We make FPV aircraft and sell them through hobby dealers. Pilots who fly far from home keep asking them for a ready-built 9-inch long-range FPV quadcopter, sold without its battery.

1. We expect to sell 3,000 a year. The factory cost should stay near 240 euros, electronics included.
2. It flies on six-cell packs (22.2 V) with an XT60 plug. Packs are up to 135 mm long and 75 mm wide, and two 20 mm straps hold them.
3. It lifts 2.2 kg, battery included. At that load it must still pull 1.8 times its weight for a short climb.
4. Without payload it weighs no more than 0.9 kg.
5. It hovers for 25 minutes on an 8 Ah pack.
6. With the propellers turning it covers no more than 650 mm across and 520 mm fore and aft.
7. The pilot's camera is 19 x 19 mm with two M2 holes in each side. The pilot sets its tilt by hand, anywhere from level to 45 degrees up, and it stays there. No propeller may show within 55 degrees either side of straight ahead.
8. An action camera rides on top, on its usual two 3 mm fingers with an M5 cross screw.
9. It carries a 1.6 W video transmitter at 5.8 GHz with an RP-SMA antenna, a 915 MHz control receiver and a satellite receiver.
10. Owners change electronics. Flight boards use the 30.5 mm square pattern with M3, transmitters the 20, 25.5 or 30.5 mm square.
11. A USB-C cable must reach the flight electronics with all covers on.
12. It takes off from and lands on grass and gravel in dry weather, and survives a 3 g landing at full payload.
13. A pilot replaces a broken arm with hand tools and no soldering. Dealers want few kinds of spare arm.
14. The radio can stop all motors, and pulling the battery plug makes the craft dead.

# The design

**What full payload asks**

The craft comes to 776 g. With 2.2 kg on board it weighs 2.98 x 9.81 = 29.2 N, so a rotor hovers at 7.3 N on average. The climb asks for 1.8 x 7.3 = 13.1 N, and I load the structure with 17 N a rotor, just above the estimated full thrust of 16 N. A 3 g landing presses the payload on the deck with 2.2 x 9.81 x 3 = 65 N.

**Propellers out of the picture, and clear of the pack**

1. *Front arms almost sideways, rear arms swept back.* The motors stand 360 mm apart in front and 300 mm behind, 235 mm fore and aft. From the lens, the front discs begin 61 to 63 degrees off straight ahead over the whole tilt. A square layout stretched to the 520 mm limit would show blades at about 41 degrees from the same nose.
2. *No overlap.* Overlapping discs would shorten the craft, but blades in each other's wake cost hover time. Tips on one side clear by 237 - 228.6 = 8 mm. The discs cover 589 x 464 mm.
3. *Pack on a narrow deck between the discs.* A 75 mm pack at the rear end of its pad keeps 12 mm from the nearest blade. The pad is 150 mm long, so a 135 mm pack can slide 15 mm for balance. Its centre stays 8 to 23 mm ahead of the rotors' middle, so the front pair carries more.

**Turning a 9-inch propeller without gears**

4. *Direct drive, 28 x 9 mm stator, 800 rpm/V.* I estimate 16 N and 0.32 N m at 14,000 rpm. Hover at full payload then needs 0.32 x 7.3 / 16 = 0.15 N m. The motor gives 0.0119 x 20 A = 0.24 N m steady and 0.53 N m peak at 45 A. A gear would allow a smaller motor, but adds bearings and teeth exposed to grit.
5. *Aluminium bell with a steel ring.* Aluminium carries no flux, so a ring with a 1.6 mm wall carries it between the 14 magnets. The shaft is hardened 420 stainless steel, ground to slide through two 685 bearings. Thrust pulls the shaft up against an O-ring under the lower bearing, which also takes up end play.
6. *Open motors.* Dry-weather use lets cooling air through without seals.

**An arm that breaks alone**

7. *Four loose arms between two 3 mm plates.* A one-piece frame has fewer screws, but one crash scraps it. Three screws hold each arm in a triangle. At a rear arm, 17 N x 169 mm over the 36 mm to the innermost screw gives 80 N there. Arms are flat and turn over, so two kinds serve four corners.
8. *Phenolic laminate for plates and arms.* Carbon-fibre sheet is about seven times as stiff but costs several times as much, and the cost aim decides. Laminate also insulates and doesn't shade the antennas. The price is flex. A rear arm, 14 x 6 mm and free over 160 mm, rises 17 x 160³ / (3 x 8,000 x 252) = 11.5 mm at full thrust, a front arm 7 mm. Stress at the outer screw hole is 17 x 169 / 65 = 44 MPa. I keep 6 mm so that carbon sheet can replace laminate with no other change than insulation under the speed controller.
9. *TPU guards as feet.* Each cups an arm's end and shares the motor's four screws. Unloaded, they hold the bottom plate 5 mm off the ground.

**Nose, deck and tail**

10. *Camera between milled 7075 cheeks.* Silicone inserts squeezed by 0.15 mm hold the tilt by friction. A set screw in a groove stops it at 11 degrees down and 51 up, so the lead can't be overstretched. A crossbar guards the lens.
11. *Deck of 2 mm laminate on six posts and the two cheeks.* The 65 N over 135 mm of pack and an 85 mm span gives 0.48 x 85² / 8 = 434 N mm; on the 20 mm of width left beside the slots that is 33 MPa. A TPU fork for the action camera shares the deck's front screws.
12. *One TPU tail mount* holds battery plug, antenna socket and the satellite receiver's holder. It leans the video antenna back, away from the pack. The control dipole stands behind the left rear post, 17 mm from the propeller.

**Power and wires**

13. *Own boards on the 30.5 mm pattern.* The speed controller is laid out for 20 A steady and 45 A peak a channel. Both boards float on grommets. The flight controller's USB-C socket faces a window in the left panel.
14. *Wires.* 12 AWG leads run from the plug through an anti-spark filter to the speed controller. Three 18 AWG wires lie on each arm under a cover. The camera lead lies in a wave, as slack for the tilt.
15. *Bought:* stators, magnets, bearings, camera, transmitter, receivers, antennas, plug, filter, capacitor, buzzer and screws.

**Making 3,000 sets**

- Plates and arms: routed from sheet, no tooling. The plates' corners have radii of 1.1 mm or more for a 2 mm cutter.
- Motor bases and bells: turned from 7075, then milled. Rings and shafts are turned, posts and crossbar turned from 6061.
- Guards, fork, tail mount and small holders: moulded TPU. At this volume moulds cost less than printing.
- Side panels: moulded polycarbonate. Propellers: moulded PA6-GF30.
- Long wire covers: sawn from an extruded PVC channel; the 11 mm ones are moulded.
- Battery pad: die-cut EPDM.
- Heat sink: sawn from an extruded profile.

**Assembly**

1. Lay the arms on the bottom plate, add the middle plate with its press nuts, and screw from below.
2. Fit posts, motors and guards.
3. Mount the speed controller; solder motors, supply and capacitor; stick on the wire covers.
4. Add flight controller, transmitter and buzzer.
5. Fit camera cage, tail and side panels.
6. Fit the receiver and plug in the dipole's lead; close the deck.
7. Add fork, pad and antennas, then the propellers.

*Changing an arm:* take out eight deck screws, one stack nut, the arm's three screws and the four motor screws. Peel off the long cover; the motor stays on its wires.

**Check against the brief**

1. Cost: not costed; parts, moulds and labour have to be added up against the 240 euros before release. Laminate, moulded soft parts and reversible arms serve it.
2. Pack, plug and straps: met for straps up to 1.5 mm thick. The strap openings are 36 and 26 mm wide, and the front one is only 1.6 mm high.
3. Payload and climb: to be tested; 4 x 16 / 29.2 gives 2.2 times the weight, or about 1.9 with the pack fully forward.
4. Mass: met, 776 g.
5. Hover: to be tested. At an estimated 15 A, 8 Ah lasts 32 minutes to empty.
6. Size: met, 589 x 464 mm.
7. Tilt range and view: met, -11 to 51 degrees and at least 61 degrees. Holding friction: to be tested.
8. Action camera: met, 3.3 mm slots.
9. Radio equipment: all carried; range to be tested.
10. Hole patterns: met for flight boards and all three transmitter patterns. Straight side panels would leave only 31.8 mm between them, too little for a 30.5 mm transmitter as wide as the 37 mm flight board. They bulge there as they do beside the flight boards, and leave 38.8 mm. The holes of the 20 and 30.5 mm patterns are 2.2 and 3.2 mm wide, which gives their M2 and M3 screws 0.2 mm of play.
11. USB-C: to be tested. The 12.6 x 6.7 mm window leaves a 12.35 x 6.5 mm plug body only 0.1 mm a side, so the board must give on its grommets to line up.
12. Landing: missed on gravel at any load; 3 g to be tested. Grass isn't shown: the blades turn about 36 mm above the feet's soles, and the height of grass they must clear has to be worked out before the new feet are drawn. At full payload the arms sag 3 to 5 mm standing, and the belly's screw heads have only 3.2 mm to the ground. The rear of the belly therefore already touches when the craft stands, and takes load in a hard landing. The control dipole's lower leg touches before it, as it ends less than 1 mm above the ground even unloaded. The guards' feet must grow by the 3 x 5 = 15 mm that the rear arms give at 3 g, plus the height of the gravel. Their shape has to be worked out, and whether such feet hold in a sideways landing has to be tested.
13. Arm change: met, 16 fasteners, two kinds of arm.
14. Stopping: met, by the radio's arm switch and the plug.

Weak spots I accept or must prove:

- The flexible frame is the main one. It may upset the flight control, and at full thrust the leaning rotors narrow the tip gap to about 6 mm. Stand tests come before free flight; if control isn't steady, all five sheet pieces go to carbon at a higher cost.
- Full thrust needs 0.32 N m against 0.24 steady, and an estimated 100 A through a 60 A plug, so it is for seconds only. The flight controller must then cut the throttle back to 60 A in all and 20 A in any motor. That limit isn't in the model yet, and the factory must load it into every craft. Another flight board comes without it, so the instructions must tell owners to set it again. How many seconds plug, motors and speed controller stand, and whether the climb fits into them, has to be tested. I won't release the craft until that test has set the seconds.
- The O-ring's preload must exceed the 17 N thrust, and the peak torque may fall short as the iron saturates. Both need a stand test.
- A 4-inch pitch at 14,000 rpm advances 24 m/s, so this is a cruiser, not a racer.
- There is no fuse; the boards limit their own current.

The model that follows still has the short feet. I won't release it until they are put right.

design.py (build123d, millimetres) builds the pieces and their assembly, and ends with product, the parts list, where each made piece names the folder of its shop programs. Its other words: bodies: what moves as one, the first standing still; joins: how the copies of a body hold; joints: a tree, each at 0 in the pose drawn; holds_by: the pair that keeps a setting, or hand, or load; stops: copies that meet at the end of a range; cables: drawn only; order: each copy with the way it comes from, and how far; show: about six seconds of the product at work; carries: the load of its use; yearly: how many are made in a year; spec: the ratings, loads, sizes and flows of such a product; drives: what moves each axis; tools: tool points with their payload; balances: it walks, flies, swims or balances. Part 1 of 2:

FILE: design.py
"""X is the craft's left, y points aft, z up."""

import functools
import math

from build123d import *


# ---- Levels, from the feet up
BOTTOM_Z, PLATE_T, ARM_T, BAY_H, TOP_T, PAD_T = 5, 3, 6, 20, 2, 2
ARM_Z = BOTTOM_Z + PLATE_T
MIDDLE_Z = ARM_Z + ARM_T
BAY_Z = MIDDLE_Z + PLATE_T
TOP_Z = BAY_Z + BAY_H
DECK_Z = TOP_Z + TOP_T

# ---- Motors and screws on the left side (x, y); the right side mirrors them
FRONT_MOTOR, REAR_MOTOR = (180, -117.5), (150, 117.5)
FRONT_EAR, REAR_EAR = (39, -90.5), (33, -4.5)
FRONT_POST, REAR_POST, TAIL_POST = (10, -97.5), (10, -12.5), (12.5, 66.7)
STACK_Y, STACK_PITCH = -52.25, 30.5  # the 30.5 x 30.5 flight stack pattern
STACK_FRONT, STACK_REAR = (STACK_PITCH / 2, STACK_Y - STACK_PITCH / 2), (STACK_PITCH / 2, STACK_Y + STACK_PITCH / 2)
VTX_Y, VTX_PITCH, SPARE_PITCH = 28.25, 25.5, 20  # rear bay: 20, 25.5 and 30.5 patterns
CHEEK_FOOT, CHEEK_EAR, PANEL_FOOT, TAIL_FOOT = (14.25, -120), (17, -132.5), (14, -111.2), (14.6, 77.5)
BUZZER_Y, BUZZER_SCREW = -113.5, (5, -108)
M3_HOLE, M2_HOLE, TAPPER_HOLE, TAPPER_PILOT = 3.2, 2.2, 2.4, 1.7
PRESS_NUT_D, PRESS_NUT_KNURL, PRESS_NUT_SHANK, PRESS_NUT_FLANGE = 4.2, 4.28, 2.9, 0.6
ROUTED_R = 1.1  # corners of the routed plates

# ---- Arms
ARM_W, ROOT_GAP, LIGHT_BORE, ROOT_BORE, ROOT_BORE_Y = 14, 0.2, 16, 12, -24
MOTOR_CIRCLE = 19  # four M3
SHAFT_HOLE = 10  # wider than the washer that turns with the motor's shaft
MOTOR_PAD = [(-15, -7), (-9.5, -11), (7.6, -11), (10.6, -7), (11.2, 2), (18.5, 6.6), (19, 9), (17, 11), (-9.5, 11), (-15, 7)]  # along the arm, toward the horn
FRONT_ANGLE = math.degrees(math.atan2(FRONT_MOTOR[1] - FRONT_EAR[1], FRONT_MOTOR[0] - FRONT_EAR[0]))
REAR_ANGLE = math.degrees(math.atan2(REAR_MOTOR[1] - REAR_EAR[1], REAR_MOTOR[0] - REAR_EAR[0]))
FRONT_SPAN, REAR_SPAN = math.dist(FRONT_EAR, FRONT_MOTOR), math.dist(REAR_EAR, REAR_MOTOR)


def step(start, angle, along, across=0):
    """The point that lies so far along and across a line from start at this angle."""
    c, s = math.cos(math.radians(angle)), math.sin(math.radians(angle))
    return (start[0] + along * c - across * s, start[1] + along * s + across * c)


# ---- Plates: left halves, from the nose aft
WAIST_X, ROOT_END_Y = 19, -7
ROOT_NOSE = [(4, -99.5), (7, -102.5), (12, -103)]
FRONT_IN = [step(FRONT_EAR, FRONT_ANGLE, -16, -ARM_W / 2), step(FRONT_EAR, FRONT_ANGLE, 3, -ARM_W / 2)]
FRONT_TIP = [step(FRONT_EAR, FRONT_ANGLE, 9.5, -1.5), step(FRONT_EAR, FRONT_ANGLE, 9.5, 1.5), step(FRONT_EAR, FRONT_ANGLE, 3, ARM_W / 2)]
FRONT_OUT = [step(FRONT_EAR, FRONT_ANGLE, -12.5, ARM_W / 2), (WAIST_X, -63)]
REAR_IN = [(WAIST_X, -43), (26, -28.5), step(REAR_EAR, REAR_ANGLE, -17, -ARM_W / 2)]
REAR_TIP = [step(REAR_EAR, REAR_ANGLE, 2.5, -ARM_W / 2), step(REAR_EAR, REAR_ANGLE, 9.5, -0.5), step(REAR_EAR, REAR_ANGLE, 3, ARM_W / 2)]
REAR_OUT = [step(REAR_EAR, REAR_ANGLE, -10.5, ARM_W / 2)]
EARS = FRONT_IN + FRONT_TIP + FRONT_OUT + REAR_IN + REAR_TIP + REAR_OUT
BOTTOM_EDGE = ROOT_NOSE + EARS + [(17.8, -6), (17.8, 3), (18.7, 5), (18.7, 15), (16, 18), (16, 36), (18.7, 39), (18.7, 48), (17.7, 50), (17.7, 79), (16, 81), (13, 81), (11.7, 79), (11.7, 71.5), (4.5, 65.5)]
MIDDLE_EDGE = [(6.5, -122), (10.5, -125.5), (15.5, -125.5), (17.5, -123), (17.5, -99)] + EARS + [(8, ROOT_END_Y), (5, ROOT_END_Y + 2)]
TOP_EDGE = [(18.5, -136.6), (20.5, -134.5), (20.5, -129), (17, -123), (17, -104), (18, -101), (18, -93), (15, -88), (15, -22), (17.5, -18), (17.5, -7), (15, -3), (15, 57), (17.5, 61), (17.5, 69), (15, 71.5), (9.5, 71.5), (6, 68.5)]
PAD_EDGE = [(4, -90.5), (8, -88.5), (14, -88.5), (14, -19), (8, -17), (6, -14.5), (6, -10.5), (8, -8), (14, -6), (14, 55), (9, 60)]
NOSE_WINDOW = [(5, -90), (10, -90), (17, -83), (10, -71.5), (5, -74)]
VENT_SLOT = [(4.3, -33.7), (8, -33.7), (8, -22), (11.5, -17.5), (8, -12), (4.3, -12)]  # from the middle of the rear bay
VENT_WEDGE = [(12.2, -6), (12.2, 6), (6.6, 0)]
LIGHT_SLOTS = [((3.5, -1), (2.2, 8)), ((3.5, 6), (2.2, 2.6)), ((-2.2, -2.8), (6, 2.2)), ((-2.2, 1.2), (6, 2.2))]  # from the middle of the stack
DECK_SLOT_X, DECK_SLOT_W, DECK_SLOT_R, PAD_R = 5.6, 5, 1.6, 1
DECK_SLOTS = [(-85.5, -79), (-74, -55.5), (-51, -29.5), (-0.5, 6)]
TOP_SLOTS, PAD_SLOTS = DECK_SLOTS + [(11, 31), (35.5, 55.5)], DECK_SLOTS + [(11, 55.5)]

# ---- Motor guard
GUARD_WALL, GUARD_PLAY, GUARD_FLOOR_Z, GUARD_SEAT_Z, GUARD_TOP_Z, GUARD_BACK = 1.5, 0.3, 6, 7, 13.5, -11.2
GUARD_BELLY = [(GUARD_BACK + 0.3, 9.5), (-8.6, 12.2), (8.2, 12.2), (11.9, 7.4)]
GUARD_FOOT = [(-4, 2.2), (-2.6, 3.8), (2.6, 3.8), (3.8, 2.2)]
GUARD_CORE_D, GUARD_CORE_Z, HEAD_BORE = 6, 3.5, 6.2

# ---- Motor, size 2809
BASE_T, BASE_HUB_D, LOBE_D, SEAT_D, TUBE_D, TUBE_TOP = 4, 17, 6.6, 15, 13, 16.5
BEARING_BORE, BEARING_D, BEARING_W, RIB_D = 5, 11, 5, 9.4  # 685ZZ
BEARING_SEAT = BEARING_D - 0.01  # N7
LOWER_BEARING_Z, UPPER_BEARING_Z = 2.6, TUBE_TOP - BEARING_W
STATOR_D, STATOR_H, STATOR_Z, SLOTS, TOOTH_W = 28, 9, 7.8, 12, 2.4
POLES, AIR_GAP, MAGNET_T, MAGNET_H, MAGNET_ARC, GLUE_GAP = 14, 0.2, 0.9, 10, 21, 0.02
MAGNET_R = STATOR_D / 2 + AIR_GAP
RING_BORE, BELL_BORE = 2 * (MAGNET_R + MAGNET_T + GLUE_GAP), 33.5  # between them the steel ring that carries the flux from magnet to magnet
BELL_RIM_Z, BELL_STEP_Z, BELL_ROOF_Z, BELL_TOP_Z, BELL_RECESS_D = 6.5, 17.5, 18.8, 21.5, 29
INDEX_W, INDEX_H, MAGNET_POCKET_R, MAGNET_POCKET_CORNER = 1, 0.8, 16.6, 1.3  # a tooth of the bell stands between each two magnets; the ring seats on the teeth
RING_TOP_Z = BELL_STEP_Z - INDEX_H
BELL_SIDE = [(17.3, BELL_RIM_Z), (17.6, 12), (17.3, BELL_STEP_Z)]
BELL_SHOULDER, PROP_SEAT_R = [(16.5, 19.4), (14.8, 20.3)], 7
SPOKES, BELL_WINDOW_Z, WINDOW_R, NOTCH_R = 6, 18.3, 1.05, 0.8
BELL_WINDOW = [(6.8, 0), (10.4, 4.5), (15.9, 0), (10.4, -4.5)]
BELL_NOTCH = [(12, 0), (15.5, 4.4), (15.5, -4.4)]
SHAFT_D, SHAFT_PRESS_D, SHAFT_TOP_Z, COLLAR_D, COLLAR_NOSE_D, COLLAR_Z = 5, 5.02, 37.5, 8, 6.8, 17
JOURNAL_D = BEARING_BORE - 0.01  # g6: it slides through both bearings
SHIM_T, O_RING_CORD, O_RING_GAP, WASHER_T = 0.3, 1.5, 1.1, 0.8  # the O-ring's squeeze of 0.4 takes up the 0.24 by which two bearings may be narrow, and rib and journal
SHAFT_END_Z = LOWER_BEARING_Z - SHIM_T - O_RING_GAP
SHAFT_THREAD_Z, SHAFT_TAP_DEPTH = 26, 6.5

# ---- Propeller 9 x 4 x 3; rows: radius, trailing and leading edge across, their heights, thickness
PROP_R, HUB_D, HUB_H, PROP_BORE, EDGE_T, BLADES = 114.3, 17, 9, 5.1, 0.6, 3
BLADE_ROWS = [(4, -5, 5, 1.4, 6.4, 3.2), (18, -7.6, 8.2, 0.8, 8.6, 3), (32, -8.4, 10, 0.7, 9, 2.6), (46, -8, 10.6, 0.7, 7.5, 2.3), (60, -7, 10.2, 0.8, 5.6, 2),
              (74, -5.8, 9.1, 0.9, 4.3, 1.7), (88, -4.5, 7.7, 1, 3.3, 1.4), (102, -3.2, 6.3, 1.1, 2.6, 1.2), (116, -2, 4.9, 1.2, 2.1, 1)]
CAMBER, TIP_R, HUB_CORE_R = 0.03, 4.5, 5.6
BLADE_ANGLES = (48, 131, 90, 90)

# ---- Camera cage, in side view (y, z)
CAGE_X, WEB_X, CHEEK_X, EAR_R, EAR_Z = 11.5, 13.5, 17, 3.3, 32.5
CROSSBAR, CAMERA_PIVOT, CAMERA_TILT, CAMERA_RANGE = (-155.5, 9), (-141, 23), 30, (-11, 51)
DECK_NOSE_Y = -138.2  # the deck lies on the cheek from here aft
CHEEK_EDGE = [(-159.3, 5), (-133, 5), (-126.2, 14), (-126.2, BAY_Z), (-114, BAY_Z), (-114, 22), (-117.3, 24.3), (-117.3, 30.2), (-114, 32.4), (-114, TOP_Z), (DECK_NOSE_Y, TOP_Z),
              (DECK_NOSE_Y, DECK_Z), (-144, DECK_Z), (-150, 30.8), (-150, 18.3), (-159.3, 11.2)]
CHEEK_BLENDS, CHEEK_TAP_DEPTH = [CHEEK_EDGE[k] for k in (1, 2, 6, 7, 12, 13, 14)], 6
CHEEK_POCKET = [(-151.8, 8.7), (-134.8, 8.7), (-130, 15.6), (-130, 20.6), (-122.8, 23), (-122.8, 30.4), (-128, 32.4), (-136.6, 32.4), (-138.5, 35.4), (-142.3, 35.4), (-146.6, 29.8), (-146.6, 16.8), (-152, 12.2)]
CHEEK_LOW_WINDOW = [(-151.8, 8.7), (-134.8, 8.7), (-131.6, 13.3), (-132.6, 16.2), (-139.5, 15.3), (-146.6, 16.8), (-152, 12.2)]
CHEEK_REAR_WINDOW = [(-134.2, 19.4), (-122.8, 23), (-122.8, 30.4), (-128, 32.4), (-134.8, 32.4), (-133.4, 27)]
EGG_R, EGG_TOP_R, EGG_RISE, INSERT_LIP = 4.2, 2.8, 5.2, 1.6
CAMERA_W, CAMERA_BACK, CAMERA_FRONT, LENS_D, LENS_FRONT = 19, -9, 3, 14, 12.5  # a 19 x 19 micro camera
CHEEK_CHAMFER, SCALLOP_X, SCALLOP_Z, SCALLOP_END_Y = 0.4, 15.2, (15.5, 32.5), -142  # the front bar is thinner between crossbar and crown
INSERT_SQUEEZE, CAMERA_TAP_DEPTH = 0.15, 3.7
STOP_AT, STOP_D, STOP_H = (6.5, 1.5), 2, 3.2  # a set screw in the second hole of each side of the camera runs in a groove of the cheek, whose ends stop the tilt
STOP_RADIUS, STOP_GROOVE_W, STOP_GROOVE_X = math.hypot(*STOP_AT), STOP_D + 0.2, CAMERA_W / 2 + STOP_H + 0.2
STOP_ANGLES = [90 + math.degrees(math.atan2(STOP_AT[1], STOP_AT[0])) - tilt for tilt in CAMERA_RANGE]
POST_D, POST_TAP, SPACER_D, TIGHT = 5, 8, 3.5, 0.2

# ---- Action-camera fork: the usual three prongs with an M5 cross hole
FORK_T, FORK_AXIS, FORK_R, PRONG_X, SLOT_X, FORK_X = 2.5, (-127, 50.5), 7.5, 1.45, 4.75, 9.4
FORK_BASE = [(18.5, -136.6), (20.7, -134.5), (20.7, -130), (15, -122), (14.5, -103), (15, -95), (12, -93), (7, -93), (3, -102)]
FORK_ROOT, FORK_BLEND = (-136.2, -113), 2
FORK_NUT_AF, FORK_NUT_DEPTH = 7.7, 3.2  # grips an ISO 4032 M5 nut, 8 across flats

# ---- Side panel; rows: y, then the outer x at each of the heights
PANEL_T, PANEL_HEIGHTS, PANEL_TOP = 1.6, (7, 23, 30, 43), TOP_Z - 0.2
PANEL_ROWS = [(-115, 17.5, 17.5, 17.5, 17.5), (-92, 17.5, 17.5, 17.5, 17.5), (-88, 17.5, 17.5, 17, 16), (-70, 25, 25, 21.5, 15.5), (-62, 22, 22, 20.5, 18.5), (-42.5, 22, 22, 20.5, 18.5),
              (-34.5, 25, 25, 21.5, 15.5), (-17, 17, 17, 16.7, 16.7), (-5, 17, 17, 16.7, 16.7), (1, 18.4, 18.4, 18.4, 17), (9, 21, 21, 19.5, 17.5),  # from here a bulge makes room for a transmitter on the 30.5 pattern
              (47.5, 21, 21, 19.5, 17.5), (53, 18.7, 18.7, 18.7, 18.7), (84, 18.7, 18.7, 18.7, 18.7)]
PANEL_EDGE = [(-113.8, BAY_Z), (-93, BAY_Z), (-87, 22.6), (-64, 22.6), (-59.5, 14.5), (-45, 14.5), (-40.5, 22.6), (-17, 22.6), (-13, BAY_Z), (-5.5, BAY_Z), (-5.5, ARM_Z), (15.5, ARM_Z), (18, 10), (39, 10),
              (41, ARM_Z), (78, ARM_Z), (82, 12), (82, 21), (79, 25), (83, 30), (83, 41), (79.5, 42.5), (73.5, PANEL_TOP), (58, PANEL_TOP), (55, 34.5), (11, 34.5), (7, PANEL_TOP),
              (-30, PANEL_TOP), (-33, 35.4), (-69, 35.4), (-72, PANEL_TOP), (-113.8, PANEL_TOP)]  # the two dips let the battery straps under the deck
PANEL_RELIEFS = [(22, 1, [(-56, 15.5), (-48.5, 15.5), (-46.3, 19), (-46.3, 21), (-48, 22.6), (-56.5, 22.6), (-58.2, 21), (-58.2, 19)]),
                 (17.5, 0.5, [(-113, 27), (-103, 27), (-100.5, 30), (-100.5, 36), (-113, 36)]),
                 (17.5, 0.5, [(-107, 18), (-94, 18), (-93, 21), (-93, 28), (-97, 28), (-101, 24), (-107, 24)]),
                 (18.7, 0.5, [(53.5, 9), (61, 9), (61, 13), (57.5, 16), (53.5, 16)]),
                 (18.7, 0.5, [(64, 9), (77, 9), (80.5, 12.5), (80.5, 20), (77, 25), (81.5, 30.5), (81.5, 40), (79.5, 41), (70, 31), (70, 20), (64, 14)])]  # face, height, outline
PANEL_VENTS, PANEL_VENT_W = [(25.5, 11.7, 15), (31, 11.7, 16), (36.3, 11.7, 17)], 2.6
LED_PLACES = [(-80.5, 31.5), (-24.5, 31.5), (4.5, 24), (55.5, 22)]
CLAW, BOLT = [((-3, 2.6), (-1, -1.2)), ((-0.6, 2.6), (2, -2.2)), ((2, -2.2), (5.4, -3.2))], [((-3.2, -2.4), (-1, 0.5)), ((-1, 0.5), (0.8, -0.6)), ((0.8, -0.6), (3.2, 2.4))]
LED_SLITS = [CLAW, [[(-y, z) for y, z in stroke] for stroke in CLAW], BOLT, BOLT]
SLIT_W, LED_X, LED_BOARD, LED_PEG_PITCH, LED_PEG_D = 1.1, 14.3, (15, 8, 0.8), 11, 1.5
LUG_Z, LUG_H, LUG_R, POST_HOLE, PANEL_BOSS_R, PANEL_BOSS_H, DRAFT = 31.4, 3, 3.9, 5.3, 2.3, 5.5, 1

# ---- Tail: its faces lean back; a runs along the video antenna, b square to it and upward
TAIL_LEAN, TAIL_X, TAIL_ROOM_X, TAIL_ARM_X, SLEEVE_R, SLEEVE_TOP = 40, 15.5, 12.5, 16.7, 4, 31
PLUG_A, PLUG_B, PLUG_BACK_A, SOCKET_A, SOCKET_B, SOCKET_WALL = 93.5, -23, 80, 85.5, -39.3, 5
HUMP_B, STEP_B, CHIN_B, HUMP_Y, TAIL_FOOT_DEPTH = -16, -30, -47, 72, 6
PLUG_BODY, PLUG_FLANGE, PLUG_PITCH, PLUG_PINS = (15.8, 8.2, 16), (27, 8.2, 2), 20.6, 7.2  # XT60E-M panel plug
SOCKET_PITCH, SOCKET_THREAD, SOCKET_FLANGE_T = 12.2, 6.35, 1.6  # two-hole flange RP-SMA, 1/4-36
GPS_PIVOT, TAIL_ARM_R, TIE_HOLE, TIE_HOLE_D = (105.8, 13.5), 4, (96, 13.5), 4
GPS_EDGE = [(102, 12), (104, 10.2), (121, 10.2), (126.5, 19.5), (122.5, 23), (105, 23), (102, 20.5)]
GPS_MODULE, GPS_Y, GPS_Z, GPS_CAP_Z, GPS_SCOOP_Y = (18, 18, 5.5), 112, 16, 25, 112
GPS_FIELD, GPS_FIELD_DEPTH, GPS_NOTCH = [(7, 109.2), (5, 118.3)], 0.4, [(6, 124.2), (10, 128)]  # the sunk field of its cap, and the notch between its horns
ANTENNA_NUT_A, ANTENNA_NUT_H, ANTENNA_END_A = 89.5, 7.5, 230.5

# ---- Control dipole and its holder; u runs from the post to the dipole, w along the dipole
DIPOLE_AT, DIPOLE_TURN, DIPOLE_LEAN = (24.9, 76.3, 68), 17, 10
DIPOLE_UP, DIPOLE_DOWN = 74.5, 68.5  # the lower leg ends level with the feet
DIPOLE_BODY, DIPOLE_WIRE, DIPOLE_STEM = 25, 1.1, 4
HOLDER_W, HOLDER_POST, LEDGE_T, LEDGE_END = 9, (-9.2, -4), 3, 5
HOLDER_FOOT_T, HOLDER_SEAT_T, HOLDER_FOOT_R, HOLDER_GUSSET = 4, 2, 4.6, [(-13, -27), (-9.2, -20)]
HOLDER_LIP_X, HOLDER_LIP_H = 17.6, 1.8  # the post reaches down beside the deck's edge, which keeps it from swivelling

# ---- Wire protectors
COVER_W, COVER_H, COVER_WALL, COVER_START, COVER_END, EAR_COVER = 9.2, 4, 1, 20, 23, (-4.5, 6.5)
PHASE_D, PHASE_PITCH, PHASE_START = 2.2, 2.3, -13

# ---- Boards and what else the bays hold
BOARD_T, GROMMET_END, GROMMET_D, GROMMET_HOLE = 1.6, 2.8, 6, 4
GROMMET_H = BOARD_T + 2 * GROMMET_END
ESC_Z = BAY_Z + PRESS_NUT_FLANGE + GROMMET_END
FC_Z = ESC_Z + GROMMET_H
ESC_TOP_Z = ESC_Z + BOARD_T
ESC_EDGE = [(7.5, -26.5), (7.5, -20.5), (11, -20.5), (14, -24), (17.6, -24), (23.4, -17.8), (23.4, -13.2), (19.8, -11.4), (19.8, 11.4), (23.4, 13.2), (23.4, 17.8), (17.6, 24), (14, 24), (12, 21.5), (10, 21.5), (10, 27)]
ESC_PHASE_PADS, PHASE_SLOT = [(21.5, 15.7), (19.3, 18.8), (17.1, 21.2)], (1, 2.4)  # wires lie flat on their pads, and the solder fills a plated hole in each
ESC_BATTERY_PAD, BATTERY_PAD, BATTERY_HOLE, BATTERY_D = (5.2, 22.9), (8, 7), 2.5, 4.2  # 12 AWG
SINK, SINK_BASE, SINK_FIN, SINK_PITCH, FILLER_T, PARTS_H = (38, 23, 2.2), 1, 1, 2.5, 1.3, 1
BRIDGE_X, BRIDGE_PITCH, DRIVER_X = 14.6, 3.9, 4.3  # six half bridges down each side of the speed controller, four drivers between them
FC_PLUGS = {"right lights": (-9.4, -1), "camera": (-3, -1), "buzzer": (3.45, -1), "left lights": (9.4, -1), "video": (-7.95, 1), "gps": (0, 1), "receiver": (7.95, 1), "esc": (0, -1)}  # JST SH sockets: x, and front or rear edge
PLUG_WIRE_Z, SIGNAL_D, LED_PAD = 1.5, 0.8, (2.4, 2.4)
FC_HALF, USB_WINDOW, USB_Z = 18.5, (12.6, 6.7), FC_Z + BOARD_T + 1.6
FILTER, FILTER_Y, FILTER_PAD_Y, FILTER_PAD = (16, 13, 10), 2.5, 4.5, (4.4, 3.2, 0.5)
CAP_D, CAP_L, CAP_LEG_D, CAP_HOLE, CAP_PAD, CAP_BEND = 10, 20, 0.8, 1, (2.5, 25), 2
CAP_Y, CAP_Z = STACK_Y + CAP_PAD[1] + CAP_BEND + 1, ESC_TOP_Z + 7  # it lies on the two battery leads
VTX = (31.5, 37, 10)
RECEIVER, RECEIVER_Y, TRAY_Z, TRAY_WALL, TRAY_EAR_T = (11, 18, 3.5), 48, 31.6, 1.4, 2.4
BUZZER_D, BUZZER_H, BUZZER_WALL = 9, 5.5, 1.3
GRIP = 0.975  # a TPU seat to what it holds

LOW, HIGH = (Align.CENTER, Align.CENTER, Align.MIN), (Align.CENTER, Align.CENTER, Align.MAX)
TAIL = Plane((0, 0, 0), x_dir=(-1, 0, 0), z_dir=(0, math.cos(math.radians(TAIL_LEAN)), math.sin(math.radians(TAIL_LEAN))))  # its y is b, its z is a
DIPOLE = Pos(DIPOLE_AT) * Rot(Z=DIPOLE_TURN) * Rot(X=-DIPOLE_LEAN)


def both(*points):
    """Each point of the left side, and its twin on the right."""
    return [(side * x, y) for x, y in points for side in (1, -1)]


def whole(half):
    """A symmetric outline from its left half."""
    return half + [(-x, y) for x, y in reversed(half)]


def square(pitch, y=0):
    return both((pitch / 2, y - pitch / 2), (pitch / 2, y + pitch / 2))


def leaning(a, b):
    """(y, z) of a place on the tail."""
    return step((0, 0), TAIL_LEAN, a, b)


def outline(points, plane=Plane.XY, radius=0):
    """A polygon on a plane, with its corners rounded."""
    turn = sum(p[0] * q[1] - q[0] * p[1] for p, q in zip(points, points[1:] + points[:1]))
    with BuildSketch(plane) as sketch:
        Polygon(*(points if turn > 0 else points[::-1]), align=None)
        if radius:
            fillet(sketch.vertices(), radius)
    return sketch.sketch


def side(x):
    """The plane of the side view at x."""
    return Plane.YZ.offset(x)


def level(z):
    return Plane.XY.offset(z)


def discs(diameter, places, plane=Plane.XY):
    with BuildSketch(plane) as sketch:
        with Locations(*places):
            Circle(diameter / 2)
    return sketch.sketch


def other_hand(part, about=Plane.YZ):
    with BuildPart() as twin:
        add(part)
        mirror(about=about, mode=Mode.REPLACE)
    return twin.part


def make_bottom_plate():
    with BuildPart() as plate:
        extrude(outline(whole(BOTTOM_EDGE), radius=ROUTED_R), PLATE_T)
        for hand in (1, -1):
            windows = [NOSE_WINDOW, [(x, VTX_Y + y) for x, y in VENT_WEDGE]] + [[(x, VTX_Y + way * y) for x, y in VENT_SLOT] for way in (1, -1)]
            for window in windows:
                extrude(outline([(hand * x, y) for x, y in window], radius=ROUTED_R), PLATE_T, mode=Mode.SUBTRACT)
        with BuildSketch():  # the battery-state light shines through these
            for (x, y), (w, h) in LIGHT_SLOTS:
                with Locations((x, STACK_Y + y)):
                    SlotOverall(max(w, h), min(w, h), rotation=90 * (h > w))
        extrude(amount=PLATE_T, mode=Mode.SUBTRACT)
        extrude(discs(M3_HOLE, both(FRONT_EAR, REAR_EAR, FRONT_POST, REAR_POST, TAIL_POST, STACK_FRONT, STACK_REAR)), PLATE_T, mode=Mode.SUBTRACT)
        extrude(discs(M3_HOLE, square(STACK_PITCH, VTX_Y)), PLATE_T, mode=Mode.SUBTRACT)
        extrude(discs(M2_HOLE, square(SPARE_PITCH, VTX_Y)), PLATE_T, mode=Mode.SUBTRACT)
        extrude(discs(2.1, square(VTX_PITCH, VTX_Y)), PLATE_T, mode=Mode.SUBTRACT)
        extrude(discs(TAPPER_HOLE, both(TAIL_FOOT)), PLATE_T, mode=Mode.SUBTRACT)
    return plate.part


def make_middle_plate():
    with BuildPart() as plate:
        extrude(outline(whole(MIDDLE_EDGE), radius=ROUTED_R), PLATE_T)
        with BuildSketch():  # openings under the stack
            with Locations((0, STACK_Y)):
                RectangleRounded(13, 18, 4)
            with Locations((0, ROOT_BORE_Y - 4)):
                Circle(ROOT_BORE / 2)
        extrude(amount=PLATE_T, mode=Mode.SUBTRACT)
        extrude(discs(PRESS_NUT_D, both(FRONT_EAR, REAR_EAR, STACK_FRONT, STACK_REAR)), PLATE_T, mode=Mode.SUBTRACT)
        extrude(discs(M3_HOLE, both(FRONT_POST, REAR_POST, CHEEK_FOOT) + [(0, BUZZER_Y)]), PLATE_T, mode=Mode.SUBTRACT)
        extrude(discs(TAPPER_HOLE, both(PANEL_FOOT, BUZZER_SCREW)), PLATE_T, mode=Mode.SUBTRACT)
    return plate.part


def deck_slots(spans):
    with BuildSketch() as sketch:
        for front, rear in spans:
            with Locations(*both((DECK_SLOT_X, (front + rear) / 2))):
                RectangleRounded(DECK_SLOT_W, rear - front, DECK_SLOT_R)
    return sketch.sketch


def make_top_plate():
    with BuildPart() as plate:
        extrude(outline(whole(TOP_EDGE), radius=ROUTED_R), TOP_T)
        extrude(deck_slots(TOP_SLOTS), TOP_T, mode=Mode.SUBTRACT)
        extrude(discs(M3_HOLE, both(CHEEK_EAR, FRONT_POST, REAR_POST, TAIL_POST)), TOP_T, mode=Mode.SUBTRACT)
    return plate.part


def make_battery_pad():
    with BuildPart() as pad:
        extrude(outline(whole(PAD_EDGE), radius=PAD_R), PAD_T)
        extrude(deck_slots(PAD_SLOTS), PAD_T, mode=Mode.SUBTRACT)
    return pad.part


MOTOR_SCREWS = [step((0, 0), 45 + 90 * k, MOTOR_CIRCLE / 2) for k in range(4)]


def arm(root, motor, angle, horn, screws, bores):
    """A left arm; turned over, it is the right one. root runs from the shank's rear edge to its front edge."""
    pad = [step(motor, angle, u, horn * v) for u, v in MOTOR_PAD][::horn]
    with BuildPart() as blank:
        extrude(outline(root + pad, radius=ROUTED_R), ARM_T)
        for diameter, y in bores:  # the arm's share of the wells between the roots
            extrude(discs(diameter, [(0, y)]), ARM_T, mode=Mode.SUBTRACT)
        extrude(discs(M3_HOLE, screws + [step(motor, angle, u, v) for u, v in MOTOR_SCREWS]), ARM_T, mode=Mode.SUBTRACT)
        extrude(discs(SHAFT_HOLE, [motor]), ARM_T, mode=Mode.SUBTRACT)
    return blank.part


def make_front_arm():
    root = FRONT_OUT + [(WAIST_X, STACK_Y - ROOT_GAP), (ROOT_GAP, STACK_Y - ROOT_GAP), (ROOT_GAP, ROOT_NOSE[0][1])] + ROOT_NOSE + FRONT_IN[:1]
    return arm(root, FRONT_MOTOR, FRONT_ANGLE, -1, [FRONT_EAR, FRONT_POST, STACK_FRONT], [(LIGHT_BORE, STACK_Y)])


def make_rear_arm():
    root = REAR_OUT + [(ROOT_GAP, ROOT_END_Y), (ROOT_GAP, STACK_Y + ROOT_GAP), (WAIST_X, STACK_Y + ROOT_GAP)] + REAR_IN
    return arm(root, REAR_MOTOR, REAR_ANGLE, 1, [REAR_EAR, REAR_POST, STACK_REAR], [(LIGHT_BORE, STACK_Y), (ROOT_BORE, ROOT_BORE_Y)])


def standoff(length, diameter=POST_D, thread=3, core=2.5):
    """A round post, tapped at both ends of a through hole."""
    with BuildPart() as post:
        Cylinder(diameter / 2, length, align=LOW)
        chamfer(post.edges().filter_by(GeomType.CIRCLE), 0.2)
        Cylinder(core / 2, length, align=LOW, mode=Mode.SUBTRACT)
        with Locations((0, 0, 0), (0, 0, length - POST_TAP)):
            Cylinder(thread / 2, POST_TAP, align=LOW, mode=Mode.SUBTRACT)
    return post.part


def make_standoff():
    return standoff(BAY_H)


def make_tail_standoff():
    return standoff(TOP_Z - ARM_Z)


def make_crossbar():
    return standoff(2 * CAGE_X)  # knurled along its middle


def make_tail_spacer():
    return standoff(2 * TAIL_ROOM_X, SPACER_D, 2, 1.6)


def cover(length):
    """A channel over the three phase wires, along x."""
    with BuildPart() as channel:
        extrude(outline(cover_section(), side(0)), length)
    return channel.part


def cover_section():
    half, inner, roof = COVER_W / 2, COVER_W / 2 - COVER_WALL, COVER_H - COVER_WALL
    return whole([(half - 1.2, COVER_H), (half, COVER_H - 1.2), (half, 0), (inner, 0), (inner, roof - 0.7), (inner - 0.7, roof)])


def make_front_wire_cover():
    return cover(round(FRONT_SPAN) - COVER_START - COVER_END)


def make_rear_wire_cover():
    return cover(round(REAR_SPAN) - COVER_START - COVER_END)


def make_root_wire_cover():
    return cover(EAR_COVER[1] - EAR_COVER[0])


@functools.cache
def make_guard_left():
    """Cups the motor pad and is the craft's foot; its horn lies to the left, seen along the arm."""
    with BuildPart() as guard:
        with BuildSketch(level(GUARD_FLOOR_Z)):
            add(outline(MOTOR_PAD, radius=ROUTED_R))
            offset(amount=GUARD_WALL + GUARD_PLAY)
        extrude(amount=GUARD_TOP_Z - GUARD_FLOOR_Z)
        with BuildSketch(level(ARM_Z)):
            add(outline(MOTOR_PAD, radius=ROUTED_R))
            offset(amount=GUARD_PLAY)
        extrude(amount=ARM_T, mode=Mode.SUBTRACT)
        mouth = [(-20, 0), (GUARD_BACK, 0), (GUARD_BACK, ARM_Z), (-7, ARM_Z), (-3.2, MIDDLE_Z), (-20, MIDDLE_Z)]
        extrude(outline(mouth, Plane.XZ), 15, both=True, mode=Mode.SUBTRACT)
        loft([outline(half + [(u, -v) for u, v in reversed(half)], level(z)) for half, z in ((GUARD_FOOT, 0), (GUARD_BELLY, GUARD_FLOOR_Z))], ruled=True)
        extrude(discs(HEAD_BORE, MOTOR_SCREWS), GUARD_SEAT_Z, mode=Mode.SUBTRACT)
        extrude(discs(M3_HOLE, MOTOR_SCREWS), ARM_Z, mode=Mode.SUBTRACT)
        extrude(discs(GUARD_CORE_D, [(0, 0)], level(GUARD_CORE_Z)), ARM_Z, mode=Mode.SUBTRACT)  # cored for an even wall
    return guard.part


def make_guard_right():
    return other_hand(make_guard_left(), Plane.XZ)


# ---- Motor
def turned(points):
    """A solid of revolution about z from (r, z) corners."""
    with BuildPart() as body:
        revolve(outline(points, Plane.XZ), Axis.Z)
    return body.part


def base_flange():
    with BuildSketch() as sketch:
        Circle(BASE_HUB_D / 2)
        with Locations(*MOTOR_SCREWS):
            Circle(LOBE_D / 2)
        fillet([v for v in sketch.vertices() if abs(math.hypot(v.X, v.Y) - BASE_HUB_D / 2) < 0.01 and abs(v.Y) > 0.01], 2.2)
    return sketch.sketch


def make_motor_base():
    seat, rib, lead = BEARING_SEAT / 2, RIB_D / 2, 0.2
    with BuildPart() as base:
        extrude(base_flange(), BASE_T)
        Cylinder(SEAT_D / 2, STATOR_Z, align=LOW)
        Cylinder(TUBE_D / 2, TUBE_TOP, align=LOW)
        chamfer(base.edges().sort_by(Axis.Z)[-1], 0.3)
        bore = [(0, 0), (seat + lead, 0), (seat, lead), (seat, LOWER_BEARING_Z + BEARING_W), (rib, LOWER_BEARING_Z + BEARING_W), (rib, UPPER_BEARING_Z), (seat, UPPER_BEARING_Z),
                (seat, TUBE_TOP - lead), (seat + lead, TUBE_TOP), (0, TUBE_TOP)]
        revolve(outline(bore, Plane.XZ), Axis.Z, mode=Mode.SUBTRACT)
        extrude(discs(3, MOTOR_SCREWS), BASE_T, mode=Mode.SUBTRACT)
    return base.part


def make_stator_core():
    with BuildPart() as core:
        with BuildSketch(level(STATOR_Z)):
            Circle(STATOR_D / 2)
            Circle(STATOR_D / 2 - 0.9, mode=Mode.SUBTRACT)
            with PolarLocations(STATOR_D / 2, SLOTS, 180 / SLOTS):
                Rectangle(3, 1.6, mode=Mode.SUBTRACT)
            with PolarLocations(10.4, SLOTS):
                Rectangle(5.8, TOOTH_W)
            Circle(8)
            Circle(TUBE_D / 2 + GLUE_GAP, mode=Mode.SUBTRACT)
        extrude(amount=STATOR_H)
    return core.part


def make_stator_winding():
    with BuildPart() as winding:
        with BuildSketch(side(8.2)):
            with Locations((0, STATOR_Z + STATOR_H / 2)):
                RectangleRounded(4.1, STATOR_H + 3, 1.6)
                Rectangle(TOOTH_W, STATOR_H, mode=Mode.SUBTRACT)
        coil = extrude(amount=4.6, mode=Mode.PRIVATE)
        with PolarLocations(0, SLOTS):
            add(coil)
        with BuildSketch(level(STATOR_Z - 1.1)):  # the links from coil to coil
            Circle(9.3)
            Circle(8.5, mode=Mode.SUBTRACT)
        extrude(amount=0.8)
    return winding.part


def bell_windows():
    with BuildSketch() as sketch:
        with PolarLocations(0, SPOKES):
            add(outline(BELL_WINDOW, radius=WINDOW_R))
        with PolarLocations(0, SPOKES, 180 / SPOKES):
            add(outline(BELL_NOTCH, radius=NOTCH_R))
    return sketch.sketch


def magnet_pocket():
    """The room between two of the bell's teeth."""
    half = 180 / POLES
    with BuildSketch() as sketch:
        add(outline([step((0, 0), way * half, r, -way * INDEX_W / 2) for way, r in ((-1, 11), (-1, 20), (1, 20), (1, 11))]))
        Circle(MAGNET_POCKET_R, mode=Mode.INTERSECT)
        fillet(sketch.vertices(), MAGNET_POCKET_CORNER)
    return sketch.sketch


def make_bell():
    hole = BEARING_BORE / 2
    with BuildPart() as bell:
        with BuildSketch(Plane.XZ):
            with BuildLine():
                ThreePointArc(*BELL_SIDE)
                ThreePointArc(BELL_SIDE[-1], *BELL_SHOULDER)
                Polyline(BELL_SHOULDER[-1], (PROP_SEAT_R, BELL_TOP_Z), (hole, BELL_TOP_Z), (hole, BELL_ROOF_Z), (BELL_RECESS_D / 2, BELL_ROOF_Z), (BELL_RECESS_D / 2, RING_TOP_Z),
                         (BELL_BORE / 2, RING_TOP_Z), (BELL_BORE / 2, BELL_RIM_Z), BELL_SIDE[0])
            make_face()
        revolve(axis=Axis.Z)
        with BuildSketch(level(RING_TOP_Z)):
            with PolarLocations(0, POLES):
                add(magnet_pocket())
        extrude(amount=INDEX_H, mode=Mode.SUBTRACT)
        extrude(Pos(Z=BELL_WINDOW_Z) * bell_windows(), BELL_TOP_Z - BELL_STEP_Z, mode=Mode.SUBTRACT)
    return bell.part


def make_flux_ring():
    with BuildPart() as ring:
        with BuildSketch(level(BELL_RIM_Z)):
            Circle(BELL_BORE / 2 - GLUE_GAP)
            Circle(RING_BORE / 2, mode=Mode.SUBTRACT)
        extrude(amount=RING_TOP_Z - BELL_RIM_Z)
    return ring.part


def make_magnet():
    with BuildPart() as magnet:
        with BuildSketch(Plane.XZ.rotated((0, 0, -MAGNET_ARC / 2))):
            with Locations((MAGNET_R, BELL_STEP_Z)):
                Rectangle(MAGNET_T, MAGNET_H, align=(Align.MIN, Align.MAX))
        revolve(axis=Axis.Z, revolution_arc=MAGNET_ARC)
    return magnet.part


def make_shaft():
    """The propeller nut clamps hub and bell on the collar; the ground seat above it is pressed into the bell, 0.02 tight."""
    r, press, stud = JOURNAL_D / 2, SHAFT_PRESS_D / 2, SHAFT_D / 2
    profile = [(0, SHAFT_END_Z), (r - 0.2, SHAFT_END_Z), (r, SHAFT_END_Z + 0.2), (r, TUBE_TOP), (COLLAR_NOSE_D / 2, TUBE_TOP), (COLLAR_NOSE_D / 2, COLLAR_Z), (COLLAR_D / 2, COLLAR_Z),
               (COLLAR_D / 2, BELL_ROOF_Z), (press, BELL_ROOF_Z), (press, BELL_TOP_Z), (stud, BELL_TOP_Z + 0.3), (stud, SHAFT_TOP_Z - 0.6), (1.9, SHAFT_TOP_Z), (0, SHAFT_TOP_Z)]
    with BuildPart() as shaft:
        revolve(outline(profile, Plane.XZ), Axis.Z)
        extrude(discs(3, [(0, 0)], level(SHAFT_END_Z)), SHAFT_TAP_DEPTH, mode=Mode.SUBTRACT)
        extrude(discs(2.5, [(0, 0)], level(SHAFT_END_Z)), SHAFT_TAP_DEPTH + 1.5, mode=Mode.SUBTRACT)
    return shaft.part


def blade_line(row, rise=0):
    """Trailing edge, crown and leading edge of a blade's mean line, (across, up); rise lifts the crown."""
    _, trailing, leading, low, high, _ = row
    return [(trailing, low), ((trailing + leading) / 2, (low + high) / 2 + CAMBER * (leading - trailing) + rise), (leading, high)]


def blade_section(row):
    bulge = (row[5] - EDGE_T) / 2
    upper, lower = ([(v, z + way * EDGE_T / 2) for v, z in blade_line(row, way * bulge)] for way in (1, -1))
    with BuildSketch(side(row[0])) as sketch:
        with BuildLine():
            Spline(*lower)
            Line(lower[-1], upper[-1])
            Spline(*reversed(upper))
            Line(upper[0], lower[0])
        make_face()
    return sketch.sketch


@functools.cache
def make_propeller_ccw():
    with BuildPart() as blade:
        loft([blade_section(row) for row in BLADE_ROWS])
        with BuildSketch(level(-1)) as plan:
            Polygon((0, -12), (PROP_R, -12), (PROP_R, 5.2), (PROP_R - 12, 6.6), (60, 14), (0, 14), align=None)
            fillet(plan.vertices().group_by(Axis.X)[-1].sort_by(Axis.Y)[-1], TIP_R)
        extrude(amount=HUB_H + 4, mode=Mode.INTERSECT)
    with BuildPart() as propeller:
        Cone(HUB_D / 2, HUB_D / 2 - 0.12, HUB_H, align=LOW)
        with PolarLocations(0, BLADES):
            add(blade.part)
        Cylinder(PROP_BORE / 2, HUB_H, align=LOW, mode=Mode.SUBTRACT)
        with PolarLocations(HUB_CORE_R, 2 * BLADES, 90 / BLADES):  # the hub is cored from below
            Cone(1.45, 1.3, HUB_H - 2, align=LOW, mode=Mode.SUBTRACT)
    return propeller.part


def make_propeller_cw():
    return other_hand(make_propeller_ccw(), Plane.XZ)


# ---- Nose
def egg(plane, grow=0):
    """The outline of the camera insert."""
    y, z = CAMERA_PIVOT
    low, high = EGG_R + grow, EGG_TOP_R + grow
    lean = math.degrees(math.asin((low - high) / EGG_RISE))
    flank = [step((0, 0), lean, low), step((0, EGG_RISE), lean, high)]
    with BuildSketch(plane) as sketch:
        with BuildLine():
            a, b, c, d = [(y + u, z + v) for u, v in whole(flank)]
            Line(a, b)
            ThreePointArc(b, (y, z + EGG_RISE + high), c)
            Line(c, d)
            ThreePointArc(d, (y, z - low), a)
        make_face()
    return sketch.sketch


def cheek_ear(plane):
    """The pad on the cheek's outside that takes the deck screw."""
    y = CHEEK_EAR[1]
    return outline([(y - EAR_R - 0.5, EAR_Z), (y + EAR_R + 0.5, EAR_Z), (y + EAR_R + 0.5, TOP_Z), (y - EAR_R - 0.5, TOP_Z)], plane)


def cheek_profile(plane):
    with BuildSketch(plane) as profile:
        add(outline(CHEEK_EDGE))
        fillet(profile.vertices().group_by(Axis.X)[0], 3.7)
        fillet([v for v in profile.vertices() if (round(v.X, 1), round(v.Y, 1)) in CHEEK_BLENDS], 2.5)
        fillet(profile.vertices().sort_by_distance(CHEEK_EDGE[10])[0], 1.5)
    return profile.sketch


def stop_groove(plane):
    """Its ends meet the stop screw square to the screw's way."""
    first, last = STOP_ANGLES
    play = math.degrees((STOP_GROOVE_W - STOP_D) / 2 / STOP_RADIUS)
    with BuildSketch(plane) as sketch:
        with BuildLine(mode=Mode.PRIVATE) as track:
            CenterArc(CAMERA_PIVOT, STOP_RADIUS, last + play, first - last - 2 * play)
        SlotArc(track.edges()[0], STOP_GROOVE_W)
    return sketch.sketch

@functools.cache
def make_cheek_left():
    with BuildPart() as cheek:
        extrude(cheek_profile(side(CAGE_X)), CHEEK_X - CAGE_X)
        chamfer([e for e in cheek.faces().sort_by(Axis.X)[-1].edges() if e.center().Z < TOP_Z - 0.1 or e.center().Y < DECK_NOSE_Y - 0.1], CHEEK_CHAMFER)
        extrude(cheek_ear(side(WEB_X)), CHEEK_EAR[0] + EAR_R - WEB_X)
        (low, high), ramp = SCALLOP_Z, CHEEK_X - SCALLOP_X
        extrude(outline([(SCALLOP_X, low), (CHEEK_X, low - ramp), (CHEEK_X, high + ramp), (SCALLOP_X, high)], Plane.XZ.offset(-SCALLOP_END_Y)), 20, mode=Mode.SUBTRACT)
        extrude(outline(CHEEK_POCKET, side(WEB_X), ROUTED_R), CHEEK_X - WEB_X, mode=Mode.SUBTRACT)
        for window in (CHEEK_LOW_WINDOW, CHEEK_REAR_WINDOW):
            extrude(outline(window, side(CAGE_X), ROUTED_R), CHEEK_X - CAGE_X, mode=Mode.SUBTRACT)
        extrude(egg(side(CAGE_X)), WEB_X - CAGE_X, mode=Mode.SUBTRACT)
        extrude(stop_groove(side(CAGE_X)), STOP_GROOVE_X - CAGE_X, mode=Mode.SUBTRACT)
        extrude(discs(M3_HOLE, [CROSSBAR], side(CAGE_X)), CHEEK_X - CAGE_X, mode=Mode.SUBTRACT)
        extrude(discs(3, [CHEEK_EAR], level(EAR_Z - 0.2)), TOP_Z - EAR_Z + 0.2, mode=Mode.SUBTRACT)
        extrude(discs(3, [CHEEK_FOOT], level(BAY_Z)), CHEEK_TAP_DEPTH, mode=Mode.SUBTRACT)
        extrude(discs(2.5, [CHEEK_FOOT], level(BAY_Z)), CHEEK_TAP_DEPTH + 1.5, mode=Mode.SUBTRACT)
    return cheek.part


def make_cheek_right():
    return other_hand(make_cheek_left())


def make_camera_insert():
    """Silicone: a plug in the cheek's web, and a flange that the camera squeezes."""
    inner = CAMERA_W / 2 - INSERT_SQUEEZE
    with BuildPart() as insert:
        extrude(egg(side(inner), INSERT_LIP), CAGE_X - inner)
        extrude(egg(side(CAGE_X)), WEB_X - CAGE_X)
        extrude(discs(M2_HOLE, [CAMERA_PIVOT], side(inner)), WEB_X - inner, mode=Mode.SUBTRACT)
        with BuildSketch(side(inner)):  # cut away where the camera's stop screw runs
            with Locations(CAMERA_PIVOT):
                with Locations((0, 2.5)):
                    Rectangle(20, 10, align=(Align.CENTER, Align.MIN))
                Circle(STOP_RADIUS - STOP_GROOVE_W / 2, mode=Mode.SUBTRACT)
        extrude(amount=STOP_GROOVE_X - inner, mode=Mode.SUBTRACT)
    return insert.part


def fork_bores():
    """The M5 cross hole, with the screw head's bore on the left and the nut's pocket on the right."""
    with BuildPart() as bores:
        extrude(discs(5.2, [FORK_AXIS], side(-FORK_X)), 2 * FORK_X)
        extrude(discs(9.4, [FORK_AXIS], side(FORK_X - 2.4)), 2.4)
        with BuildSketch(side(-FORK_X)):
            with Locations(FORK_AXIS):
                RegularPolygon(FORK_NUT_AF / 2, 6, major_radius=False)
        extrude(amount=FORK_NUT_DEPTH)
    return bores.part


def make_camera_fork():
    top = DECK_Z + FORK_T
    with BuildPart() as fork:
        extrude(outline(whole(FORK_BASE), level(DECK_Z), 1.5), FORK_T)
        with BuildSketch(side(0)):
            with BuildLine():
                front, rear = step(FORK_AXIS, 173, FORK_R), step(FORK_AXIS, 31, FORK_R)
                Polyline(front, (FORK_ROOT[0], top), (FORK_ROOT[1], top), rear)
                ThreePointArc(rear, step(FORK_AXIS, 90, FORK_R), front)
            make_face()
        extrude(amount=FORK_X, both=True)
        fillet([e for e in fork.edges() if abs(abs(e.center().X) - FORK_X) < 0.01 and e.center().Z > top + 1], 1)
        with BuildSketch(Plane.XZ.offset(-FORK_ROOT[0] - 1.5)):  # the outer prongs blend into the base
            with Locations((0, top)):
                Rectangle(2 * (FORK_X + FORK_BLEND), FORK_BLEND, align=(Align.CENTER, Align.MIN))
            with Locations(*both((FORK_X + FORK_BLEND, top + FORK_BLEND))):
                Circle(FORK_BLEND, mode=Mode.SUBTRACT)
        extrude(amount=FORK_ROOT[0] - FORK_ROOT[1] + 4.5)
        with Locations(*[(x, y, top) for x, y in both(((PRONG_X + SLOT_X) / 2, FORK_AXIS[0]))]):
            Box(SLOT_X - PRONG_X, 40, 20, align=LOW, mode=Mode.SUBTRACT)
        add(fork_bores(), mode=Mode.SUBTRACT)
        extrude(discs(M3_HOLE, both(CHEEK_EAR, FRONT_POST), level(DECK_Z)), FORK_T, mode=Mode.SUBTRACT)
    return fork.part


def make_buzzer_holder():
    with BuildPart() as holder:
        extrude(discs(BUZZER_D + 2 * BUZZER_WALL, [(0, BUZZER_Y)], level(BAY_Z)), BUZZER_H)
        extrude(discs(5, both(BUZZER_SCREW), level(BAY_Z)), BUZZER_H)
        extrude(discs(GRIP * BUZZER_D, [(0, BUZZER_Y)], level(BAY_Z)), BUZZER_H, mode=Mode.SUBTRACT)
        extrude(discs(TAPPER_PILOT, both(BUZZER_SCREW), level(BAY_Z)), BUZZER_H, mode=Mode.SUBTRACT)
    return holder.part


def make_light_diffuser():
    """A cup in the well between the arm roots, under the battery-state light"""
    with BuildPart() as cup:
        Cylinder(LIGHT_BORE / 2 - 0.15, ARM_T, align=LOW)
        with Locations((0, 0, 1.2)):
            Cylinder(LIGHT_BORE / 2 - 1.35, ARM_T, align=LOW, mode=Mode.SUBTRACT)
    return cup.part


# ---- Side panels
def panel_skin(outer, inner, rows=PANEL_ROWS, heights=PANEL_HEIGHTS):
    """The faceted layer between two depths below the panel's outer face."""
    rings = [[Vector(x - outer, y, z) for x, z in zip(xs, heights)] + [Vector(x - inner, y, z) for x, z in zip(xs, heights)][::-1] for y, *xs in rows]
    facets, count = [rings[0], rings[-1]], 2 * len(heights)
    for fore, aft in zip(rings, rings[1:]):
        for k in range(count):
            low, high = sorted((k, (k + 1) % count), key=lambda i: fore[i].Z)
            a, b, c, d = fore[low], fore[high], aft[high], aft[low]
            if abs((b - a).cross(d - a).dot(c - a)) < 1e-6:
                facets.append([a, b, c, d])
            else:  # a twisted field is creased from its outermost low corner
                facets += [[a, b, c], [a, c, d]] if a.X > d.X else [[a, b, d], [b, c, d]]
    return Solid(Shell([Face(Wire.make_polygon(corners)) for corners in facets])).clean()


def panel_lug(post, radius, z, height):
    """An eye that reaches in from the wall, with draft along x."""
    x, y = post
    far, slope = 20, math.tan(math.radians(DRAFT))
    with BuildPart() as lug:
        extrude(discs(2 * radius, [post], level(z - 1)), height + 2)
        extrude(outline([(x, y - radius), (far, y - radius - slope * (far - x)), (far, y + radius + slope * (far - x)), (x, y + radius)], level(z - 1)), height + 2)
        thin = slope * (far - x + radius)
        extrude(outline([(x - radius - 0.1, z + thin), (far, z), (far, z + height), (x - radius - 0.1, z + height - thin)], Plane.XZ.offset(-y)), 2 * radius, both=True, mode=Mode.INTERSECT)
    return lug.part


@functools.cache
def make_panel_left():
    with BuildPart() as inside:  # eyes for the standoffs, a screw boss and pegs for the light boards
        for post in (FRONT_POST, REAR_POST, TAIL_POST):
            add(panel_lug(post, LUG_R, LUG_Z, LUG_H))
        add(panel_lug(PANEL_FOOT, PANEL_BOSS_R, BAY_Z, PANEL_BOSS_H))
        pegs = [(y + way * LED_PEG_PITCH / 2, z) for y, z in LED_PLACES for way in (1, -1)]
        with Locations(*[side(LED_X).location * Pos(peg) for peg in pegs]):
            Cone(1.4, 1.6, 10, align=LOW)
            Cylinder(LED_PEG_D / 2, 1.4, align=HIGH)
        add(panel_skin(PANEL_T / 2, 20), mode=Mode.INTERSECT)
    with BuildPart() as panel:
        add(panel_skin(0, PANEL_T))
        extrude(outline(PANEL_EDGE, side(0)), 30, mode=Mode.INTERSECT)
        for face, height, points in PANEL_RELIEFS:
            extrude(outline(points, side(face - 0.2)), height + 0.2)
        with BuildSketch(side(0)):
            with Locations((STACK_Y, USB_Z)):
                RectangleRounded(*USB_WINDOW, 1.2)
            for y, low, high in PANEL_VENTS:
                with Locations((y, (low + high) / 2)):
                    RectangleRounded(PANEL_VENT_W, high - low, 0.6)
            for place, slits in zip(LED_PLACES, LED_SLITS):
                for a, b in slits:
                    with Locations(Vector(place) + (Vector(a) + Vector(b)) / 2):
                        SlotCenterToCenter(math.dist(a, b), SLIT_W, rotation=math.degrees(math.atan2(b[1] - a[1], b[0] - a[0])))
        extrude(amount=30, mode=Mode.SUBTRACT)
        add(inside.part)
        extrude(discs(POST_HOLE, [FRONT_POST, REAR_POST, TAIL_POST], level(LUG_Z - 1)), LUG_H + 2, mode=Mode.SUBTRACT)
        extrude(discs(TAPPER_PILOT, [PANEL_FOOT], level(BAY_Z)), PANEL_BOSS_H, mode=Mode.SUBTRACT)
    return panel.part


def make_panel_right():
    return other_hand(make_panel_left())


# ---- Tail
def tail_sockets():
    """The pockets for the battery plug and the antenna socket, with their screw holes."""
    with BuildPart() as pockets:
        for (w, h, _), a in ((PLUG_BODY, PLUG_BACK_A), (PLUG_FLANGE, PLUG_A - PLUG_FLANGE[2])):
            with BuildSketch(TAIL.offset(a)):
                with Locations((0, PLUG_B)):
                    RectangleRounded(w + 0.2, h + 0.2, 1)
            extrude(amount=PLUG_A - a)
        extrude(discs(TAPPER_PILOT, both((PLUG_PITCH / 2, PLUG_B)), TAIL.offset(PLUG_A)), -9, mode=Mode.ADD)
        extrude(discs(4.4, [(0, SOCKET_B)], TAIL.offset(SOCKET_A)), -SOCKET_WALL)
        extrude(discs(TAPPER_PILOT, both((SOCKET_PITCH / 2, SOCKET_B)), TAIL.offset(SOCKET_A)), -SOCKET_WALL)
    return pockets.part


def tail_blank():
    chin, back = leaning(SOCKET_A, CHIN_B), SOCKET_A - SOCKET_WALL
    crown = leaning(PLUG_A, HUMP_B)
    hump_foot = (HUMP_Y, crown[1] - (crown[0] - HUMP_Y) * math.tan(math.radians(TAIL_LEAN)))
    y, z = GPS_PIVOT
    with BuildPart() as mount:
        body = [crown, leaning(PLUG_A, STEP_B), leaning(SOCKET_A, STEP_B), chin, (chin[0], z), (TAIL_POST[1], z), (TAIL_POST[1], SLEEVE_TOP), (HUMP_Y, SLEEVE_TOP), hump_foot]
        extrude(outline(body, side(0)), TAIL_X, both=True)
        for hand in (1, -1):  # the hump's bevelled shoulders
            extrude(outline([(hand * (TAIL_X - 3), HUMP_B), (hand * TAIL_X, HUMP_B), (hand * TAIL_X, HUMP_B - 3)], TAIL.offset(PLUG_A)), -20, mode=Mode.SUBTRACT)
        with BuildSketch(side(0)):
            add(outline([(TAIL_POST[1] + 2, ARM_Z), (81, ARM_Z), (83, z - TAIL_ARM_R), (y, z - TAIL_ARM_R), (y, z + TAIL_ARM_R), (TAIL_POST[1] + 2, z + TAIL_ARM_R)]))
            with Locations(GPS_PIVOT):
                Circle(TAIL_ARM_R)
        extrude(amount=TAIL_ARM_X, both=True)
        room = [(60, 0), (115, 0), (115, chin[1]), chin, leaning(back, CHIN_B), leaning(back, STEP_B), leaning(PLUG_BACK_A, STEP_B), leaning(PLUG_BACK_A, HUMP_B + 4), (60, 45)]
        extrude(outline(room, side(0)), TAIL_ROOM_X, both=True, mode=Mode.SUBTRACT)
        extrude(discs(2 * SLEEVE_R, both(TAIL_POST), level(ARM_Z)), SLEEVE_TOP - ARM_Z)
        extrude(discs(M2_HOLE, [GPS_PIVOT], side(0)), TAIL_ARM_X, both=True, mode=Mode.SUBTRACT)
        extrude(discs(TIE_HOLE_D, [TIE_HOLE], side(0)), TAIL_ARM_X, both=True, mode=Mode.SUBTRACT)
        add(tail_sockets(), mode=Mode.SUBTRACT)
    return mount.part


def make_tail_mount():
    with BuildPart() as mount:
        add(tail_blank())
        extrude(discs(POST_HOLE, both(TAIL_POST), level(ARM_Z)), SLEEVE_TOP - ARM_Z, mode=Mode.SUBTRACT)
        extrude(discs(TAPPER_PILOT, both(TAIL_FOOT), level(ARM_Z)), TAIL_FOOT_DEPTH, mode=Mode.SUBTRACT)
    return mount.part


def gps_pocket():
    """Open toward the nose, where the module slides in"""
    w, length, h = GPS_MODULE
    with BuildPart() as pocket:
        with Locations((0, GPS_Y + length / 2, GPS_Z)):
            Box(GRIP * w, length + 4, h, align=(Align.CENTER, Align.MAX, Align.MIN))
    return pocket.part


def make_gps_mount():
    roof = GPS_EDGE[-2][1]
    with BuildPart() as mount:
        extrude(outline(GPS_EDGE, side(0), 1), TAIL_ROOM_X, both=True)
        loft([outline(whole([(10.5, 106), (7.5, 121.5)]), level(roof)), outline(whole([(8.5, 108), (6, 119.5)]), level(GPS_CAP_Z))], ruled=True)
        scoop = [outline(whole([(wide, 9), (narrow, high)]), Plane.XZ.offset(-y)) for y, wide, narrow, high in ((GPS_SCOOP_Y, 5.5, 4.5, 11), (127, 11.5, 7, 16.5))]
        loft(scoop, ruled=True, mode=Mode.SUBTRACT)
        rim = [(x + GPS_FIELD_DEPTH, y + way * GPS_FIELD_DEPTH) for (x, y), way in zip(GPS_FIELD, (-1, 1))]
        loft([outline(whole(GPS_FIELD), level(GPS_CAP_Z - GPS_FIELD_DEPTH)), outline(whole(rim), level(GPS_CAP_Z))], ruled=True, mode=Mode.SUBTRACT)
        extrude(outline(whole(GPS_NOTCH)), GPS_CAP_Z, mode=Mode.SUBTRACT)
        add(gps_pocket(), mode=Mode.SUBTRACT)
        extrude(discs(SPACER_D - TIGHT, [GPS_PIVOT], side(0)), TAIL_ROOM_X, both=True, mode=Mode.SUBTRACT)
    return mount.part


def make_receiver_tray():
    w, length, h = RECEIVER
    x, y = TAIL_POST
    with BuildPart() as tray:
        with BuildSketch(level(TRAY_Z)):
            with Locations((0, RECEIVER_Y)):
                RectangleRounded(w + 2 * TRAY_WALL, length + 2 * TRAY_WALL, 1.5)
        extrude(amount=TOP_Z - TRAY_Z)
        for hand in (1, -1):
            strap = [(w / 2, RECEIVER_Y), (x + 2.5, y - 2.5), (x - 3, y + 1), (w / 2, RECEIVER_Y + length / 2)]
            extrude(outline([(hand * u, v) for u, v in strap], level(TOP_Z)), -TRAY_EAR_T)
        extrude(discs(2 * SLEEVE_R, both(TAIL_POST), level(TOP_Z)), -TRAY_EAR_T)
        extrude(discs(POST_HOLE, both(TAIL_POST), level(TOP_Z)), -TRAY_EAR_T, mode=Mode.SUBTRACT)
        with Locations((0, RECEIVER_Y, TRAY_Z + 1)):
            Box(GRIP * w, length, TOP_Z - TRAY_Z, align=LOW, mode=Mode.SUBTRACT)
        with Locations((0, RECEIVER_Y, TRAY_Z + 1)):  # the ways of its wires, forward, and of its antenna lead, aft
            Box(5, length + 4, TOP_Z - TRAY_Z, align=LOW, mode=Mode.SUBTRACT)
    return tray.part
